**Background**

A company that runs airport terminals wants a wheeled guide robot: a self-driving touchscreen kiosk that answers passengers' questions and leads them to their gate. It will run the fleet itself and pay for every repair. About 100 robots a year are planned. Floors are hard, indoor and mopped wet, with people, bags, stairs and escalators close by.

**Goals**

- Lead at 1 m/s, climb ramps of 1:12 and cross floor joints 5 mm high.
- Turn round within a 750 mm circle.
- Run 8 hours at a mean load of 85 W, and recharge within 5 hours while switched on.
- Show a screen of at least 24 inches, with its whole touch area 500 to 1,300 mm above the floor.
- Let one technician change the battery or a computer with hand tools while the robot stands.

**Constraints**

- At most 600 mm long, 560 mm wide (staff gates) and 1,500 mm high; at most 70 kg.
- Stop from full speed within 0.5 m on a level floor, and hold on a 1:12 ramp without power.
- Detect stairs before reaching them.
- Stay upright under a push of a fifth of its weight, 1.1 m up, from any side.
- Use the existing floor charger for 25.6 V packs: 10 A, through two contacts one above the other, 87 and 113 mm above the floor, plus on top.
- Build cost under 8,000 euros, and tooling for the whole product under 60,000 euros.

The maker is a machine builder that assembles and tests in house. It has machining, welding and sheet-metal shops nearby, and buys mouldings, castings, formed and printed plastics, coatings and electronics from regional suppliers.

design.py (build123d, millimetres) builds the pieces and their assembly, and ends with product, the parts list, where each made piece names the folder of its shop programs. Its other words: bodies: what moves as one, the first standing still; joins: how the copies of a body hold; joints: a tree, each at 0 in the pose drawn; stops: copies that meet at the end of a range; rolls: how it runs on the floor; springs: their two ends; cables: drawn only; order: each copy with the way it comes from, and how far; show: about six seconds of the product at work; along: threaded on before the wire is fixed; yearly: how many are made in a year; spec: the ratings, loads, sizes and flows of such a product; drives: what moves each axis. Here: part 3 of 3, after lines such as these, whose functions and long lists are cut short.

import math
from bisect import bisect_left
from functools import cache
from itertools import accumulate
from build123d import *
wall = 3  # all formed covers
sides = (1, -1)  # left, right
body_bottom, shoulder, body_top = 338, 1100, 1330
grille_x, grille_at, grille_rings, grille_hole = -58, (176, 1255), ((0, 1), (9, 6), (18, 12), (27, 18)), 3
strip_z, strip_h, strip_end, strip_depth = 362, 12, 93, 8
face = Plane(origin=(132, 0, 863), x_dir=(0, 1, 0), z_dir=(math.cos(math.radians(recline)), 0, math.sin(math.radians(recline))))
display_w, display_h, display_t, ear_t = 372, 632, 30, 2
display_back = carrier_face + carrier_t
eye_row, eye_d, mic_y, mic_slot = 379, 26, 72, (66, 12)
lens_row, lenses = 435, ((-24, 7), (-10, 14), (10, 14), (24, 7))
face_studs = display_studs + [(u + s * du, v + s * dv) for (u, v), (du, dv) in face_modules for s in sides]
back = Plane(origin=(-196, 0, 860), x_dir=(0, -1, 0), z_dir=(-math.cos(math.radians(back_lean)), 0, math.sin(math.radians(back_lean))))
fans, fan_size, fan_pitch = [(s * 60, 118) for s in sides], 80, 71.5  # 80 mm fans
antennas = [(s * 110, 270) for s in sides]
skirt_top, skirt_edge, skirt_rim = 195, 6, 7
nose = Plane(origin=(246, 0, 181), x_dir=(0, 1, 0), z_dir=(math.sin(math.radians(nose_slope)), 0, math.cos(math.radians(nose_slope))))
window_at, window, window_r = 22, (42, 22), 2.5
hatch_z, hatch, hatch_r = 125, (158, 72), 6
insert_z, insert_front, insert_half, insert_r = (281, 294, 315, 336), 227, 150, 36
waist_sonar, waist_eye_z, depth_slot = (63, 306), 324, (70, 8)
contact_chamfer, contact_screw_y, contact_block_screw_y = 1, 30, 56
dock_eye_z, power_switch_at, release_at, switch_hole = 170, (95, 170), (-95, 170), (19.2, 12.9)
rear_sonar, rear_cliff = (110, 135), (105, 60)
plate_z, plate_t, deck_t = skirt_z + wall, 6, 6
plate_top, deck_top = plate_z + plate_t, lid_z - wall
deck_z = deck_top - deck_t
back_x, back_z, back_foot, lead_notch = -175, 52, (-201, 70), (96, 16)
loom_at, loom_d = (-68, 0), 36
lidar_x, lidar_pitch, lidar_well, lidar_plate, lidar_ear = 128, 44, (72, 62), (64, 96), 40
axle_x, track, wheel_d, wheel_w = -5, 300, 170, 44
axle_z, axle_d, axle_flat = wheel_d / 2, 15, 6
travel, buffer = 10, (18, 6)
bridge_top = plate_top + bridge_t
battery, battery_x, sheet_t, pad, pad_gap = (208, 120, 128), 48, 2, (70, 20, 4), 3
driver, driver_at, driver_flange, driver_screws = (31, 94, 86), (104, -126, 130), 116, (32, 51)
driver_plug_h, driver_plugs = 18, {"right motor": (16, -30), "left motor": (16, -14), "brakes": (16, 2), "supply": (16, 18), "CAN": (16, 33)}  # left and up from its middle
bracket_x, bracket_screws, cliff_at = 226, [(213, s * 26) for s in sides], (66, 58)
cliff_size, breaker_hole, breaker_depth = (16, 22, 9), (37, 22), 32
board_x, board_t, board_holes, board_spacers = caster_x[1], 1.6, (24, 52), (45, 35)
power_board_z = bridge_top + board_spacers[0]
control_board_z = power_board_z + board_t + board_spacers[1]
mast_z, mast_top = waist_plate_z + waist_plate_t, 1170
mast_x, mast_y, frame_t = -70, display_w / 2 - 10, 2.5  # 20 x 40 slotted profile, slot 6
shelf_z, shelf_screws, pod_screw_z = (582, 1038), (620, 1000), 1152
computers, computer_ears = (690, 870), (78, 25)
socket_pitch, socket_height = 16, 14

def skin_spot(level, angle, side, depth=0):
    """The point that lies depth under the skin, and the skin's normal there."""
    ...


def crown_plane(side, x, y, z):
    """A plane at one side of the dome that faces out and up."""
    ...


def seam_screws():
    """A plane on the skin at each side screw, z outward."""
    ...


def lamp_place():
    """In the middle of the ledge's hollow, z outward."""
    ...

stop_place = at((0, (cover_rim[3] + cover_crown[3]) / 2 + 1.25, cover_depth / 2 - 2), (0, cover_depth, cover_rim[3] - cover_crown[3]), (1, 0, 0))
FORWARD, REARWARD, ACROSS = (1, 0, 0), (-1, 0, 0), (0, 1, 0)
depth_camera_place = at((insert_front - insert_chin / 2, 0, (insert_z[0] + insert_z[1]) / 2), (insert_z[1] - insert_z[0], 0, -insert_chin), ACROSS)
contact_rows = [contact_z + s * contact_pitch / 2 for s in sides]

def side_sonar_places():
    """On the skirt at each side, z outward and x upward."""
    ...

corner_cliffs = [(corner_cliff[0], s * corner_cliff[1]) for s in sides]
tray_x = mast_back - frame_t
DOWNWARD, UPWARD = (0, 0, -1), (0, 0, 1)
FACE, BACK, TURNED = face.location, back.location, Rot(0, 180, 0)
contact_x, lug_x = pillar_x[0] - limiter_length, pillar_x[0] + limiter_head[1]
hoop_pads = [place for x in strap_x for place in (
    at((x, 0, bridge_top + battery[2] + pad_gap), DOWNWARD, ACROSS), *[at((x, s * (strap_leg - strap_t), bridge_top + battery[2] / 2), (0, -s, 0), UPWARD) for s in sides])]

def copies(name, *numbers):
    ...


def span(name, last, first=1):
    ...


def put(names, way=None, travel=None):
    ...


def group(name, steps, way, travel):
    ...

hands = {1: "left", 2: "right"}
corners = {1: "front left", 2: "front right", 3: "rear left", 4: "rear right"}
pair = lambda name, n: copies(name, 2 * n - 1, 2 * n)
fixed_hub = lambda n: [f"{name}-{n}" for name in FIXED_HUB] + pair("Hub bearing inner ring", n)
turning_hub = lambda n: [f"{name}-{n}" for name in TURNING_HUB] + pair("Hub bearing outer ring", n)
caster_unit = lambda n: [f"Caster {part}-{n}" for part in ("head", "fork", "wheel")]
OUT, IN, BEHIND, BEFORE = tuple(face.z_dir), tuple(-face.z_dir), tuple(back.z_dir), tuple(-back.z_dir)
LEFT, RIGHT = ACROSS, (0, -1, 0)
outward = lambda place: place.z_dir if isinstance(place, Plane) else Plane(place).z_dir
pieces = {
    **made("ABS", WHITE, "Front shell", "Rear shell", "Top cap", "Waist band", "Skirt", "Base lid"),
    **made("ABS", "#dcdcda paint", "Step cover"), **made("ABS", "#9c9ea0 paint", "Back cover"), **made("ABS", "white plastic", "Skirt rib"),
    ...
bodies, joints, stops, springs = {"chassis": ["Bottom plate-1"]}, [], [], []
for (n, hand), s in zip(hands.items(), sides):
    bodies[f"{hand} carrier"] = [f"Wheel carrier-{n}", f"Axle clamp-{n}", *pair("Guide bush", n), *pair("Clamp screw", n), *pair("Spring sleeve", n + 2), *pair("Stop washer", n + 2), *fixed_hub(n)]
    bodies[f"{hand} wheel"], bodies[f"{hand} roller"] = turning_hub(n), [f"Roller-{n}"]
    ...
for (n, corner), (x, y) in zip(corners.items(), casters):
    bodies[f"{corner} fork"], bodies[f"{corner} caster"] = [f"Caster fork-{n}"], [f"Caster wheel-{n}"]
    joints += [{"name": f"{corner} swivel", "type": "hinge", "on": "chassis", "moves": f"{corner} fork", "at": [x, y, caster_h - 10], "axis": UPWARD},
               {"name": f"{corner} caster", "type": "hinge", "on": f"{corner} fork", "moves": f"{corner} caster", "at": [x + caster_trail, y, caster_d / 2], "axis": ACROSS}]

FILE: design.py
joins = [
    *[[f"Guide bush-{k}", f"Wheel carrier-{(k + 1) // 2}", "press"] for k in range(1, 5)],
    *[[name, holder, "glue"] for name, holder in zip(span("Battery pad", 7), ["Battery stop-2", *copies("Battery strap", 1, 1, 1, 2, 2, 2)])],
    ["Main breaker-1", "Hatch bracket-1", "snap"], ["Power switch-1", "Rear panel-1", "snap"], ["Brake release switch-1", "Rear panel-1", "snap"],
    *[[name, "Skirt-1", "glue"] for name in span("Sonar", 2) + span("Cliff sensor", 6, 5)], *[[name, "Rear panel-1", "glue"] for name in span("Sonar", 6, 5)],
    *[[name, "Sensor insert-1", "glue"] for name in ("Sonar-3", "Sonar-4", "Waist camera-1", "Depth camera-1")],
    *[join for name in span("Hatch magnet", 4) for join in ([name, "Hatch-1", "glue"], [name, "Hatch bracket-1", "magnet"])],
    ["Skirt rib-1", "Skirt-1", "glue"], *[[name, "Contact block-1", "press"] for name in span("Contact sleeve", 4)],
    ["Upward sensor-1", "Base lid-1", "glue"], ["Base window-1", "Upward sensor-1", "glue"], *[[name, "Step cover-1", "glue"] for name in span("Cover block", 4)],
    *[[name, "Computer tray-1", "press"] for name in span("Clinch nut", 4) + span("Computer nut", 8)],
    *[[name, "Rear panel-1", "press"] for name in span("Panel nut", 3)], *[[name, "Driver hanger-1", "press"] for name in span("Driver stud", 4)],
    *[[name, "Display carrier-1", "press"] for name in span("Carrier stud", len(face_studs))],
    *[[name, holder, "press"] for name, holder in zip(span("Support nut", 8), ["Deck-1"] * 4 + copies("Body support", 1, 1, 2, 2))],
    ["Glass tape-1", "Display carrier-1", "glue"], ["Oval glass-1", "Glass tape-1", "glue"], ["Glass seal-1", "Oval glass-1", "glue"],
    ["Light diffuser-1", "Front shell-1", "glue"], ["LED strip-1", "Light diffuser-1", "glue"],
    *[join for n, hand in hands.items() for join in ([f"{hand.title()} speaker pod-1", "Top cap-1", "glue"], [f"Speaker-{n}", f"{hand.title()} speaker pod-1", "glue"])],
    *[[name, "Rear shell-1", "glue"] for name in span("Seam tab", 8) + span("Antenna", 2) + ["Ledge lamp-1"]],
    # The knurled inserts are melted in
    *[[f"{name}-{k}", f"Seam tab-{k}", "press"] for name in ("Tab insert", "Fin insert") for k in range(1, 9)], *[[name, "Contact block-1", "press"] for name in span("Block insert", 2)],
]

seam_ways = [outward(p) for p in seam_screws()]
sonar_ways = [outward(p) for p in side_sonar_places()]
speaker_ways = [crown_plane(s, 0, 0, 0).z_dir for s in sides]
# What wears or is changed goes in late, by the way it comes out again: driver, lidar, battery, computers, skirt.
order = [
    put("Bottom plate-1"),
    *[step for n in hands for step in group(f"casters {n}", [
        put(f"Caster bridge-{n}"), put(caster_unit(2 * n - 1), DOWNWARD, 30), put(caster_unit(2 * n), DOWNWARD, 30), put(pair("Caster nut", n), UPWARD, 20)], UPWARD, 60)],
    put(span("Bridge bolt", 8), UPWARD, 15),
    put("Battery tray-1", UPWARD, 30),
    *[step for n in hands for step in group(f"hoop {n}", [
        put(f"Battery strap-{n}"), *[put(f"Battery pad-{k}", outward(hoop_pads[k - 2]), 15) for k in range(3 * n - 1, 3 * n + 2)]], UPWARD, 40)],
    put("Battery stop-2", UPWARD, 40), put("Battery pad-1", FORWARD, 10), put(copies("Battery screw", 1, 2, 3, 4, 7, 8), UPWARD, 15),
    put(span("Long spacer", 6), UPWARD, 20), put("Power board-1", UPWARD, 120), put(span("Short spacer", 4), UPWARD, 20), put("Controller board-1", UPWARD, 90), put(span("Board screw", 6), UPWARD, 12),
    put("Base back-1", UPWARD, 100), put(span("Back screw", 2), UPWARD, 12),
    put(span("Deck post", 4) + span("Guide post", 4), UPWARD, 40), put(span("Post screw", 4), DOWNWARD, 25), put(span("Stop washer", 4), UPWARD, 170),
    *[step for n, hand in hands.items() for step in group(f"{hand} drive", [
        put(f"Wheel carrier-{n}"), put(pair("Guide bush", n), UPWARD, 45), put(fixed_hub(n) + turning_hub(n), UPWARD, 40),
        put(f"Axle clamp-{n}", UPWARD, 30), put(pair("Clamp screw", n), UPWARD, 30)], UPWARD, 210)],
    # The guide posts are screwed tight once the carriers have set their pitch. With the wheels hanging, the springs lift the deck 3 mm, and its screws draw it down.
    put(span("Post screw", 8, 5), DOWNWARD, 25),
    put(span("Spring sleeve", 8, 5), UPWARD, 90), put(span("Stop washer", 8, 5), UPWARD, 60), put(span("Spring", 4), UPWARD, 90), put(span("Spring sleeve", 4), UPWARD, 45),
    *group("deck", [put("Deck-1"), put(span("Support nut", 4), DOWNWARD, 10), put("Deck grommet-1", UPWARD, 20),
                    *group("hanger", [put("Driver hanger-1"), put(span("Driver stud", 4), REARWARD, 20)], DOWNWARD, 20), put(span("Hanger screw", 2), DOWNWARD, 20)], UPWARD, 140),
    put(span("Deck screw", 8), UPWARD, 25),
    *[step for n in hands for step in group(f"support {n}", [put(f"Body support-{n}"), put(pair("Support nut", n + 2), DOWNWARD, 10)], UPWARD, 20)], put(span("Support bolt", 4), UPWARD, 100),
    {"put": ["Motor driver-1"], "path": [[12, 0, 0], [0, -160, 0]]}, put(span("Driver nut", 4), FORWARD, 12),
    *group("lid", [put("Base lid-1"), put("Upward sensor-1", -nose.z_dir, 20), put("Base window-1", nose.z_dir, 15)], UPWARD, 120),
    *group("step", [put("Step cover-1"), put(span("Cover block", 4), DOWNWARD, 45)], UPWARD, 90), put(span("Block screw", 4), UPWARD, 15),
    *group("mast", [
        put("Waist plate-1"), put("Waist grommet-1", UPWARD, 20), put(span("Upright", 2), UPWARD, 30), put(span("Mast screw", 4), DOWNWARD, 25), put(span("Crossbar", 3), FORWARD, 50),
        put("Left side frame-1", LEFT, 40), put("Right side frame-1", RIGHT, 40), put(span("Crossbar screw", 3), LEFT, 45), put(span("Crossbar screw", 6, 4), RIGHT, 45), put(span("Foot screw", 6), UPWARD, 15),
        put(span("Band spacer", 2), DOWNWARD, 20), put("Waist band-1", DOWNWARD, 70), put(span("Long band screw", 2) + span("Band screw", 2), DOWNWARD, 25),
        *group("insert", [put("Sensor insert-1"), put("Depth camera-1", -outward(depth_camera_place), 30), put(["Sonar-3", "Sonar-4", "Waist camera-1"], REARWARD, 30)], FORWARD, 90),
        put(span("Insert screw", 2), DOWNWARD, 15)], UPWARD, 60),
    {"put": span("Support bolt", 8, 5), "path": [[0, 0, 80], [400, 0, 0]]},
    *group("pillars", [
        put("Rear panel-1"), put(span("Panel nut", 3), DOWNWARD, 10),
        *group("contacts", [put("Contact block-1"), put(span("Block insert", 2) + span("Contact sleeve", 4), FORWARD, 12),
                            put(span("Charging contact", 2), REARWARD, 15), put(span("Contact screw", 4), FORWARD, 18)], REARWARD, 25),
        *[put([f"Roller bracket-{n}", f"Roller-{n}"], REARWARD, 40) for n in hands], put(span("Rear screw", 6), FORWARD, 12),
        put(["Docking receiver-1", *span("Sonar", 6, 5), *span("Cliff sensor", 4, 3)], FORWARD, 20),
        put(span("Receiver screw", 2) + span("Cliff screw", 8, 5) + ["Power switch-1", "Brake release switch-1"], REARWARD, 25)], REARWARD, 90),
    put(span("Panel screw", 3), UPWARD, 15), put(span("Tail screw", 2), DOWNWARD, 15),
    {"group": "lidar", "steps": [put("Lidar plate-1"), put("Lidar-1", UPWARD, 20), put(span("Lidar screw", 4), DOWNWARD, 15)]},
    {"put": ["@lidar"], "path": [[0, 0, -100], [200, 0, 0]]}, put(span("Lidar plate screw", 2), DOWNWARD, 15),
    put("Battery-1", FORWARD, 320), put("Battery stop-1", FORWARD, 80), put(copies("Battery screw", 5, 6), UPWARD, 15),
    *group("breaker", [put("Hatch bracket-1"), put("Main breaker-1", FORWARD, 70), put(span("Cliff sensor", 2), FORWARD, 20), put(span("Cliff screw", 4), REARWARD, 12)], FORWARD, 80),
    put(span("Bracket screw", 2), UPWARD, 12),
    put(copies("Slot nut", 1, 3), UPWARD, 570), put(copies("Slot nut", 2, 4), UPWARD, 190), put(copies("Slot nut", 5, 6), UPWARD, 40),
    *group("tray", [put("Computer tray-1"), put(span("Clinch nut", 4), BEFORE, 10), put(span("Computer nut", 8), FORWARD, 10)], REARWARD, 60),
    put(span("Tray screw", 4), REARWARD, 15),
    *group("screen", [
        put("Display carrier-1"), put(span("Carrier stud", len(face_studs)), OUT, 15), put("Glass tape-1", OUT, 20), put("Oval glass-1", OUT, 20), put("Glass seal-1", OUT, 20),
        put(["Touch display-1", "Face camera-1", "Binocular camera-1", *span("Microphone array", 2)], IN, 20), put(span("Carrier nut", len(face_studs)), IN, 15)], OUT, 70),
    put(span("Display screw", 3), LEFT, 15), put(span("Display screw", 6, 4), RIGHT, 15),
    *group("crown", [put("Top cap-1"), *[step for (n, hand), way in zip(hands.items(), speaker_ways) for step in (put(f"{hand.title()} speaker pod-1", -way, 40), put(f"Speaker-{n}", -way, 40))]], UPWARD, 220),
    put(span("Pod screw", 2), REARWARD, 15),
    *group("rear shell", [
        put("Rear shell-1"), *[step for k, way in enumerate(seam_ways, 1) for step in (put(f"Seam tab-{k}", -way, 20), put(f"Tab insert-{k}", way, 12), put(f"Fin insert-{k}", FORWARD, 12))],
        put(span("Antenna", 2), BEFORE, 40), put("Ledge lamp-1", outward(lamp_place()), 30)], REARWARD, 200),
    # The rear shell is set to the glass in its wide holes, and then screwed tight
    put(span("Wing screw", 4), FORWARD, 300), *[{"put": copies("Wing screw", k, k + 2), "path": [[90, 0, 0], [0, s * 80, 0]]} for k, s in ((5, -1), (6, 1))], put(span("Cover post", 4), BEHIND, 20),
    {"put": ["Interface computer-1"], "path": [[-4, 0, 0], [0, 0, -40], [-200, 0, 0]]}, put("Navigation computer-1", REARWARD, 200), put(span("Computer screw", 8), REARWARD, 15),
    *group("front shell", [put("Front shell-1"), *group("light", [put("Light diffuser-1"), put("LED strip-1", REARWARD, 30)], FORWARD, 150)], FORWARD, 300),
    *[put(f"Seam screw-{k}", way, 15) for k, way in enumerate(seam_ways, 1)],
    *group("back", [put("Back cover-1"), put(["Stop button-1", "Stop collar-1"], outward(BACK * stop_place), 45), put("Stop nut-1", -outward(BACK * stop_place), 33),
                    put(span("Fan", 2), BEFORE, 50), put(span("Fan screw", 8), BEHIND, 15)], BEHIND, 70),
    put(span("Cover screw", 4), BEHIND, 15),
    *group("skirt", [put("Skirt-1"), *[put(f"Sonar-{n}", -way, 20) for n, way in zip(hands, sonar_ways)], put(span("Cliff sensor", 6, 5), UPWARD, 30), put("Skirt rib-1", UPWARD, 40)], FORWARD, 440),
    put(span("Skirt screw", 4), DOWNWARD, 15),
    *group("hatch", [put("Hatch-1"), put(span("Hatch magnet", 4), REARWARD, 10)], FORWARD, 30),
]


# ======== Cables
def lead(d, colour, *stations, first="chassis"):
    """A cable through (x, y, z) or (x, y, z, direction); where no direction is given, it halves the bend. Its first station may lie on another body."""
    points = [Vector(*s[:3]) for s in stations]
    chords = [(b - a).normalized() for a, b in zip(points, points[1:])]
    ways = [Vector(s[3]) if len(s) > 3 else a + b for s, a, b in zip(stations, chords[:1] + chords, chords + chords[-1:])]
    return {"d": d, "finish": colour + " rubber", "through": [["chassis" if k else first, list(p), list(w.normalized())] for k, (p, w) in enumerate(zip(points, ways))]}


def loom(slot, levels=(deck_z - 6, mast_z + 6)):
    """One of ten places round the bore of the two grommets, counted from the front to the left."""
    return [(loom_at[0] + 11 * math.cos(slot * math.pi / 5), loom_at[1] + 11 * math.sin(slot * math.pi / 5), z, UPWARD) for z in levels]


def socket(unit, edge, k, way=UPWARD):
    """The k-th socket to the left (or right, if negative) in the upper (1) or lower (-1) edge of a computer."""
    return tray_x - socket_height, socket_pitch * (k - math.copysign(0.5, k)), computers[unit] + edge * 53, way


def into(plane, u, v, depth):
    """The end of a cable that comes from behind a plane."""
    return *plane.from_local_coords((u, v, -depth)), plane.z_dir


def riser(x, y, *shelves):
    return [(x, y, z, UPWARD) for z in shelves]


def plug(level, u, v, way=UPWARD):
    """A plug on one of the two boards, in the board's own coordinates."""
    return board_x + u, v, level, way


def to_driver(name, lane, level, reach=22):
    """The end of a cable that runs forward beside the battery, at y = lane, and turns back into its plug on the motor driver."""
    u, v = driver_plugs[name]
    x, y, z = driver_at[0] + driver[0] + driver_plug_h, driver_at[1] + u, driver_at[2] + v
    return (x - 8, lane, level, FORWARD), (x + reach, (lane + y) / 2, (level + z) / 2, (0, y - lane, z - level)), (x, y, z, REARWARD)


low_shelf, high_shelf = shelf_z
tall_plug, power_plug, small_plug, signal_plug = power_board_z + 18, power_board_z + 13, power_board_z + 9, control_board_z + 8
between_boards, over_battery, notch_z = control_board_z - 7, deck_z - 11, skirt_top - lead_notch[1] / 2
battery_leads = battery_x + battery[0] / 2 + 10, bridge_top + 108
breaker_leads = bracket_x - breaker_depth - 22
stop_plane = Plane(BACK * stop_place)
# Rails                  source                                                           load
#   25.6 V, 30 A         battery, main breaker, power board; charged at 10 A through a 15 A fuse and an ideal diode from the two contacts: 4.5 h with the robot switched on
#   25.6 V drive, 30 A   two stop relays in series on the power board, with precharge     motor driver, 16 A rated
#   25.6 V brakes, 1.5 A brake relay on the drive rail, or the release switch             two wheel brakes, 0.7 A
#   12 V, 5 A, three     step-down converters behind the 7.5 A fuse and the power switch  navigation computer 1.7 A; interface computer 1.9 A; display and fans 2.8 A
#   5 V, 5 A             step-down converter; all four shut off under 22 V                controller board, range sensors and LED strip, 1.3 A
# Each hub motor, its encoder and its brake: one cable to its channel of the motor driver, which the controller board commands over CAN, and which passes the brakes' supply through.
# Stop button: one contact tells the controller board to brake at 1.8 m/s2, which takes 0.62 s and 0.34 m from 1.11 m/s. The other opens the relays' coil circuit, whose capacitors
#   hold them in for 0.8 s; then the drives are dead and the springs close the brakes. Any loss of power closes them at once; they hold 118 N, a slope of 12 degrees.
# Drops: the depth camera sees the floor 1.1 m ahead, and is what stops the robot from full speed. The six cliff sensors lie outside the casters as the last guard;
#   where only they and the sonars see, as in reversing, the robot keeps to 0.25 m/s and stops in 30 mm.
# Sonars, cliff sensors and the battery's gauge (RS485), upward sensor, docking receiver and LED strip: plugs on the controller board. Fans: the display's rail.
# Lidar, depth camera, waist camera and ledge lamp: USB of the navigation computer. Face cameras, microphones, touch, video, speakers and antennas: the interface computer.
# Most plugs, and the ties that hold the cables to deck, mast and tray, are not drawn
cables = [
    # Battery, breaker and motor driver
    lead(4.5, "red", (battery_leads[0], 40, battery_leads[1], FORWARD), (171, 40, battery_leads[1], FORWARD), (185, 40, 139, DOWNWARD), (171, 40, hatch_z, REARWARD), (157, 25, hatch_z, RIGHT), (breaker_leads, 10, hatch_z, FORWARD)),
    lead(4.5, "red", (breaker_leads, -10, hatch_z, REARWARD), (157, -10, 140, UPWARD), (170, -2, 162), (186, 40, 168, LEFT), (156, 72, 166, REARWARD), (-60, 72, 166, REARWARD),
         plug(140, 49, 68, DOWNWARD), plug(tall_plug, 49, 67, DOWNWARD)),
    lead(4.5, "black", (battery_leads[0], 48, battery_leads[1], FORWARD), (178, 63, 156, LEFT), (160, 78, 160, REARWARD), (-62, 78, 160, REARWARD), plug(134, 42, 68, DOWNWARD), plug(tall_plug, 42, 67, DOWNWARD)),
    lead(3, "grey", (battery_leads[0], 32, battery_leads[1], FORWARD), (190, 52, 154, LEFT), (160, 72, 173, REARWARD), (-90, 68, 173, REARWARD), plug(152, -1, 52, DOWNWARD), plug(signal_plug, -1, 52, DOWNWARD)),
    *[lead(4.5, colour, plug(tall_plug, u, -67), plug(level - 24, u, -67), (board_x + u + 24, -70, level, FORWARD), *to_driver("supply", -70, level))
      for colour, u, level in (("red", 49, 146), ("black", 42, 151))],
    lead(3.5, "grey", plug(signal_plug, 24, -39), (-92, -56, 162), (-56, -70, 164, FORWARD), *to_driver("CAN", -70, 164)),
    lead(3.5, "blue", plug(small_plug, 30, -80), (-90, -77, 128), (-60, -75, 134, FORWARD), *to_driver("brakes", -75, 134)),
    # Each hub motor's lead leaves its axle in a loose bow, which takes up the suspension's travel
    lead(6, "black", (axle_x, 90, axle_z, RIGHT), (axle_x + 20, 70, axle_z + 3, FORWARD), (42, 66, 120, UPWARD), (42, 66, 164, UPWARD), (42, 46, 183, RIGHT), (26, -46, 183, RIGHT),
         (26, -65, 164, DOWNWARD), (28, -65, 140, DOWNWARD), (54, -70, 116, FORWARD), *to_driver("left motor", -70, 116), first="left carrier"),
    lead(6, "black", (axle_x, -90, axle_z, LEFT), (axle_x + 20, -70, axle_z + 3, FORWARD), (60, -70, 100, FORWARD), *to_driver("right motor", -70, 100), first="right carrier"),
    # Rear panel, through the notch in the base's back
    *[lead(3.5, colour, (lug_x + 3, contact_screw_y, z, FORWARD), (x, y, z + 20, UPWARD), (x, y, 170, UPWARD), (back_x - 1, y, notch_z, FORWARD), (-135, y + 20, 178), plug(150, u, 62, DOWNWARD),
           plug(power_plug, u, 58, DOWNWARD)) for colour, z, x, y, u in zip(("red", "black"), contact_rows, (-192, -200), (24, 29), (33, 37))],
    lead(4, "black", (-206, 91, 170, RIGHT), (-200, 56, 182), (back_x - 1, 42, notch_z, FORWARD), (-148, 60, 176), plug(140, 18, 78, DOWNWARD), plug(power_plug, 18, 78, DOWNWARD)),
    lead(3, "black", (-206, -91, 170, LEFT), (-194, -60, 180), (back_x - 1, -43, notch_z, FORWARD), (-144, -62, 178), plug(140, 21, -80, DOWNWARD), plug(small_plug, 21, -80, DOWNWARD)),
    lead(3, "grey", (-206, 10, dock_eye_z, FORWARD), (back_x - 1, 12, notch_z, FORWARD), plug(165, -24, 19, DOWNWARD), plug(signal_plug, -24, 19, DOWNWARD)),
    lead(3, "grey", plug(signal_plug, -24, -37), plug(172, -24, -37), (back_x - 1, -37, notch_z, REARWARD), (-196, -60, 160), (-208, -rear_sonar[0] + 12, rear_sonar[1], REARWARD)),
    lead(3, "grey", (-212, 19 - rear_sonar[0], rear_sonar[1], LEFT), (-212, 0, 140, LEFT), (-212, rear_sonar[0] - 19, rear_sonar[1], LEFT)),
    *[lead(3, "grey", (-213, s * rear_cliff[0], rear_sonar[1] - 8.5), (-213, s * rear_cliff[0], rear_cliff[1] + cliff_size[1] / 2)) for s in sides],
    # Between the boards
    lead(3.5, "red", plug(small_plug, -23, -40), plug(between_boards - 1, -13, -52, (1, -1, 0)), plug(139, -2, -76), plug(153, -5, -63, LEFT), plug(signal_plug + 1, -8, -51, DOWNWARD)),
    lead(4, "grey", plug(small_plug, -14, -80), plug(146, -10, -82), plug(164, 2, -66, LEFT), plug(148, 8, -52, DOWNWARD), plug(signal_plug, 8, -52, DOWNWARD)),
    # Sensors of the base; those on the skirt are unplugged at the side sonars, whose leads are long enough to slide it clear
    *[lead(3, "grey", plug(signal_plug, -24, y), plug(168, -22, y + s * 26, (0, s, 0)), (-150, s * 120, 150), (-120, s * 150, 110), into(Plane(place), 0, 0, wall + 11))
      for s, y, place in zip(sides, (34, -22), side_sonar_places())],
    *[lead(3, "grey", (*Plane(place).from_local_coords((-19, 0, -wall - 6)), DOWNWARD), (-90, s * 220, 84), (0, s * 230, 76, FORWARD), (130, s * 216, 78), (x, y, plate_z + cliff_size[1], DOWNWARD))
      for s, place, (x, y) in zip(sides, side_sonar_places(), corner_cliffs)],
    *[lead(3, "grey", plug(signal_plug, 24, y), (-92, s * 42, 168), (-56, s * 54, over_battery, FORWARD), (165, s * 54, over_battery, FORWARD), (205, s * 62, 172), (214, s * 84, 140), (216, s * 94, 90, DOWNWARD),
           (226, s * 89, 64), (230, s * 74, cliff_at[1], (0, -s, 0))) for s, y in zip(sides, (35, -24))],
    lead(3, "grey", plug(signal_plug, 24, 21), (-92, 30, 168), (-56, 59, over_battery, FORWARD), (160, 59, over_battery + 4, FORWARD), (186, 24, 184), (200, 4, 176), into(nose, 0, window_at, wall + 10)),
    # Up the loom: the 12 V rails
    lead(4.5, "red", plug(power_plug, -23, -13), plug(between_boards, -7, -15, FORWARD), plug(between_boards, 36, -15, FORWARD), (-72, -14, 146, UPWARD), *loom(7, (160, mast_z + 6)), (-100, -20, 400),
         *riser(-120, -24, low_shelf), socket(0, -1, -2)),
    lead(4.5, "red", plug(power_plug, -23, 13), plug(between_boards, -7, 13, FORWARD), plug(between_boards, 36, 13, FORWARD), (-72, 12, 146, UPWARD), *loom(3), (-100, 40, 400), *riser(-128, 84, low_shelf, 730),
         (-112, 40, 780), socket(1, -1, 2)),
    lead(4.5, "red", plug(power_plug, -23, 40), plug(between_boards, -7, 40, FORWARD), plug(between_boards, 36, 38, FORWARD), (-70, 24, 148), *loom(2), (-20, 10, 420), (60, 0, 650),
         into(face, 0, -160, display_back + display_t + 14)),
    lead(4, "black", plug(small_plug, -7, 80), plug(138, -6, 76), (-104, 26, 166), *loom(4), (-115, 36, 400), *riser(-157, 60, low_shelf), (-170, 60, 760), (-215, 60, 880), (*back.from_local_coords((-60, 78, 32)), UPWARD)),
    lead(4, "black", *[tuple(back.from_local_coords((s * 20, fans[0][1], 32))) for s in sides]),
    # Up the loom: stop button, CAN, LED strip, waist sonars and lidar
    lead(3.5, "yellow", plug(small_plug, -22, 80), plug(146, -20, 74), (-112, 20, 174), (-90, -4, 176), *loom(6), (-115, -20, 400), *riser(-156, -22, low_shelf), (-154, -22, 900), *riser(-150, -22, high_shelf), (-160, -8, 1170),
         into(stop_plane, 4, 0, 34)),
    lead(3.5, "yellow", plug(signal_plug, -24, 6), (-114, 2, 166), *loom(5), (-115, 10, 400), *riser(-156, 22, low_shelf), (-154, 22, 900), *riser(-150, 22, high_shelf), (-160, 8, 1170),
         into(stop_plane, -4, 0, 34)),
    lead(3.5, "grey", plug(signal_plug, 24, 6), (-82, -18, 164), *loom(8), (-96, -30, 400), *riser(-120, -40, low_shelf), socket(0, -1, -3)),
    lead(3, "grey", plug(signal_plug, 24, -10), (-74, -20, 166), *loom(9), (-30, -70, 370), (20, -187, 378), (70, -222, 366), (*skin_spot(strip_z, -59, 1, strip_depth + 3)[0], FORWARD)),
    lead(3, "grey", plug(signal_plug, -24, -7), (-114, -2, 152, FORWARD), (-72, 6, 158), *loom(1), (-30, 20, 325, FORWARD), (150, 60, 308), (insert_front - 14, waist_sonar[0], waist_sonar[1], FORWARD)),
    lead(3, "grey", *[(insert_front - 8, s * (waist_sonar[0] - 19), waist_sonar[1] + 1) for s in sides]),
    lead(4, "black", (lidar_x - 34, 0, deck_top + 12, REARWARD), (-25, 0, deck_top + 14, REARWARD), *loom(0, (250, mast_z + 6)), (-92, 14, 420), *riser(-120, 24, low_shelf), socket(0, -1, 2)),
    # Bonding wire from the power board's ground to the computer tray, past the anodised mast
    lead(2.5, "green", plug(power_board_z + board_t + 1, 56, 78), plug(128, 60, 50), *riser(*loom_at, 170, mast_z + 20), (-110, 90, 450), *riser(-125, 150, low_shelf),
         (tray_x - 1.5, mast_y - 6, shelf_screws[0], FORWARD)),
    # Ledge lamp and cameras of the waist, on the navigation computer
    lead(3, "grey", socket(0, -1, 3, DOWNWARD), (-120, 40, low_shelf, DOWNWARD), (-134, 40, 470), (-180, 14, 394), into(Plane(lamp_place()), 0, 0, 20)),
    lead(3.5, "black", (insert_front - 18.5, 0, waist_eye_z, REARWARD), (100, 20, 340), (-60, 50, 420), *riser(-120, 56, 530, low_shelf), socket(0, -1, 4)),
    lead(4, "black", (207, -25, 300, -outward(depth_camera_place)), (100, -35, 340), (-60, -50, 420), *riser(-120, -56, 530, low_shelf), socket(0, -1, -4)),
    # The interface computer: Ethernet, video and touch; then cameras, microphones, speakers and antennas
    lead(5, "blue", socket(0, 1, -1), socket(1, -1, -1)),
    *[lead(5, "black", socket(1, -1, 4 * s, DOWNWARD), (-118, s * 82, 778), (-91, s * 122, 760, FORWARD), (20, s * 90, 722), into(face, s * 50, -140, display_back + display_t + 14)) for s in sides],
    *[lead(3.5, "black", socket(1, 1, s), *riser(-122, s * 20, high_shelf), (-105, s * 12, 1160), into(face, 0, row, display_back + depth)) for s, row, depth in ((1, eye_row, 22), (-1, lens_row, 14))],
    *[lead(3.5, "black", socket(1, 1, 2 * s), *riser(-122, s * 32, high_shelf), (-100, s * 50, 1165), into(face, s * mic_y, eye_row, display_back + 12)) for s in sides],
    *[lead(3, "red", socket(1, 1, 3 * s), *riser(-122, s * 48, high_shelf), (-100, s * 80, 1150), into(crown_plane(s, grille_x, *grille_at), 0, 0, 44)) for s in sides],
    *[lead(2, "black", socket(1, 1, 4 * s), *riser(-130, s * 72, high_shelf), into(back, -s * antennas[0][0], antennas[0][1], wall + 2)) for s in sides],
]

swivels = lambda angle: {f"{corner} swivel": angle for corner in corners.values()}
product = {
    "name": "Airport guide robot",
    "yearly": 100,
    "pieces": pieces, "bodies": bodies, "joins": joins, "joints": joints, "stops": stops, "springs": springs, "cables": cables, "order": order,
    "drives": [{"joint": f"{hand} wheel", "by": [f"Hub stator-{n}", f"Hub magnet ring-{n}"], "rated": 5, "peak": 12, "speed": 750, "brake": True} for n, hand in hands.items()],
    "rolls": {"along": FORWARD, "wheels": [[f"{hand} wheel", f"Hub tyre-{n}"] for n, hand in hands.items()] + [[f"{corner} caster", f"Caster wheel-{n}"] for n, corner in corners.items()]},
    "show": [{"light": True, "seconds": 0.5}, {"move": swivels(180), "seconds": 0.6}, {"move": {"roll": 700}, "seconds": 1.8},
             {"move": {"left suspension": travel, "right suspension": travel}, "seconds": 0.4}, {"move": {"left suspension": 0, "right suspension": 0}, "seconds": 0.4},
             {"move": swivels(0), "seconds": 0.6}, {"move": {"roll": 400}, "seconds": 2}],
    "spec": {"size": [535, 506, body_top], "volts": 25.6, "watts": 85, "run_hours": 8,
             "grams": 60000},
}
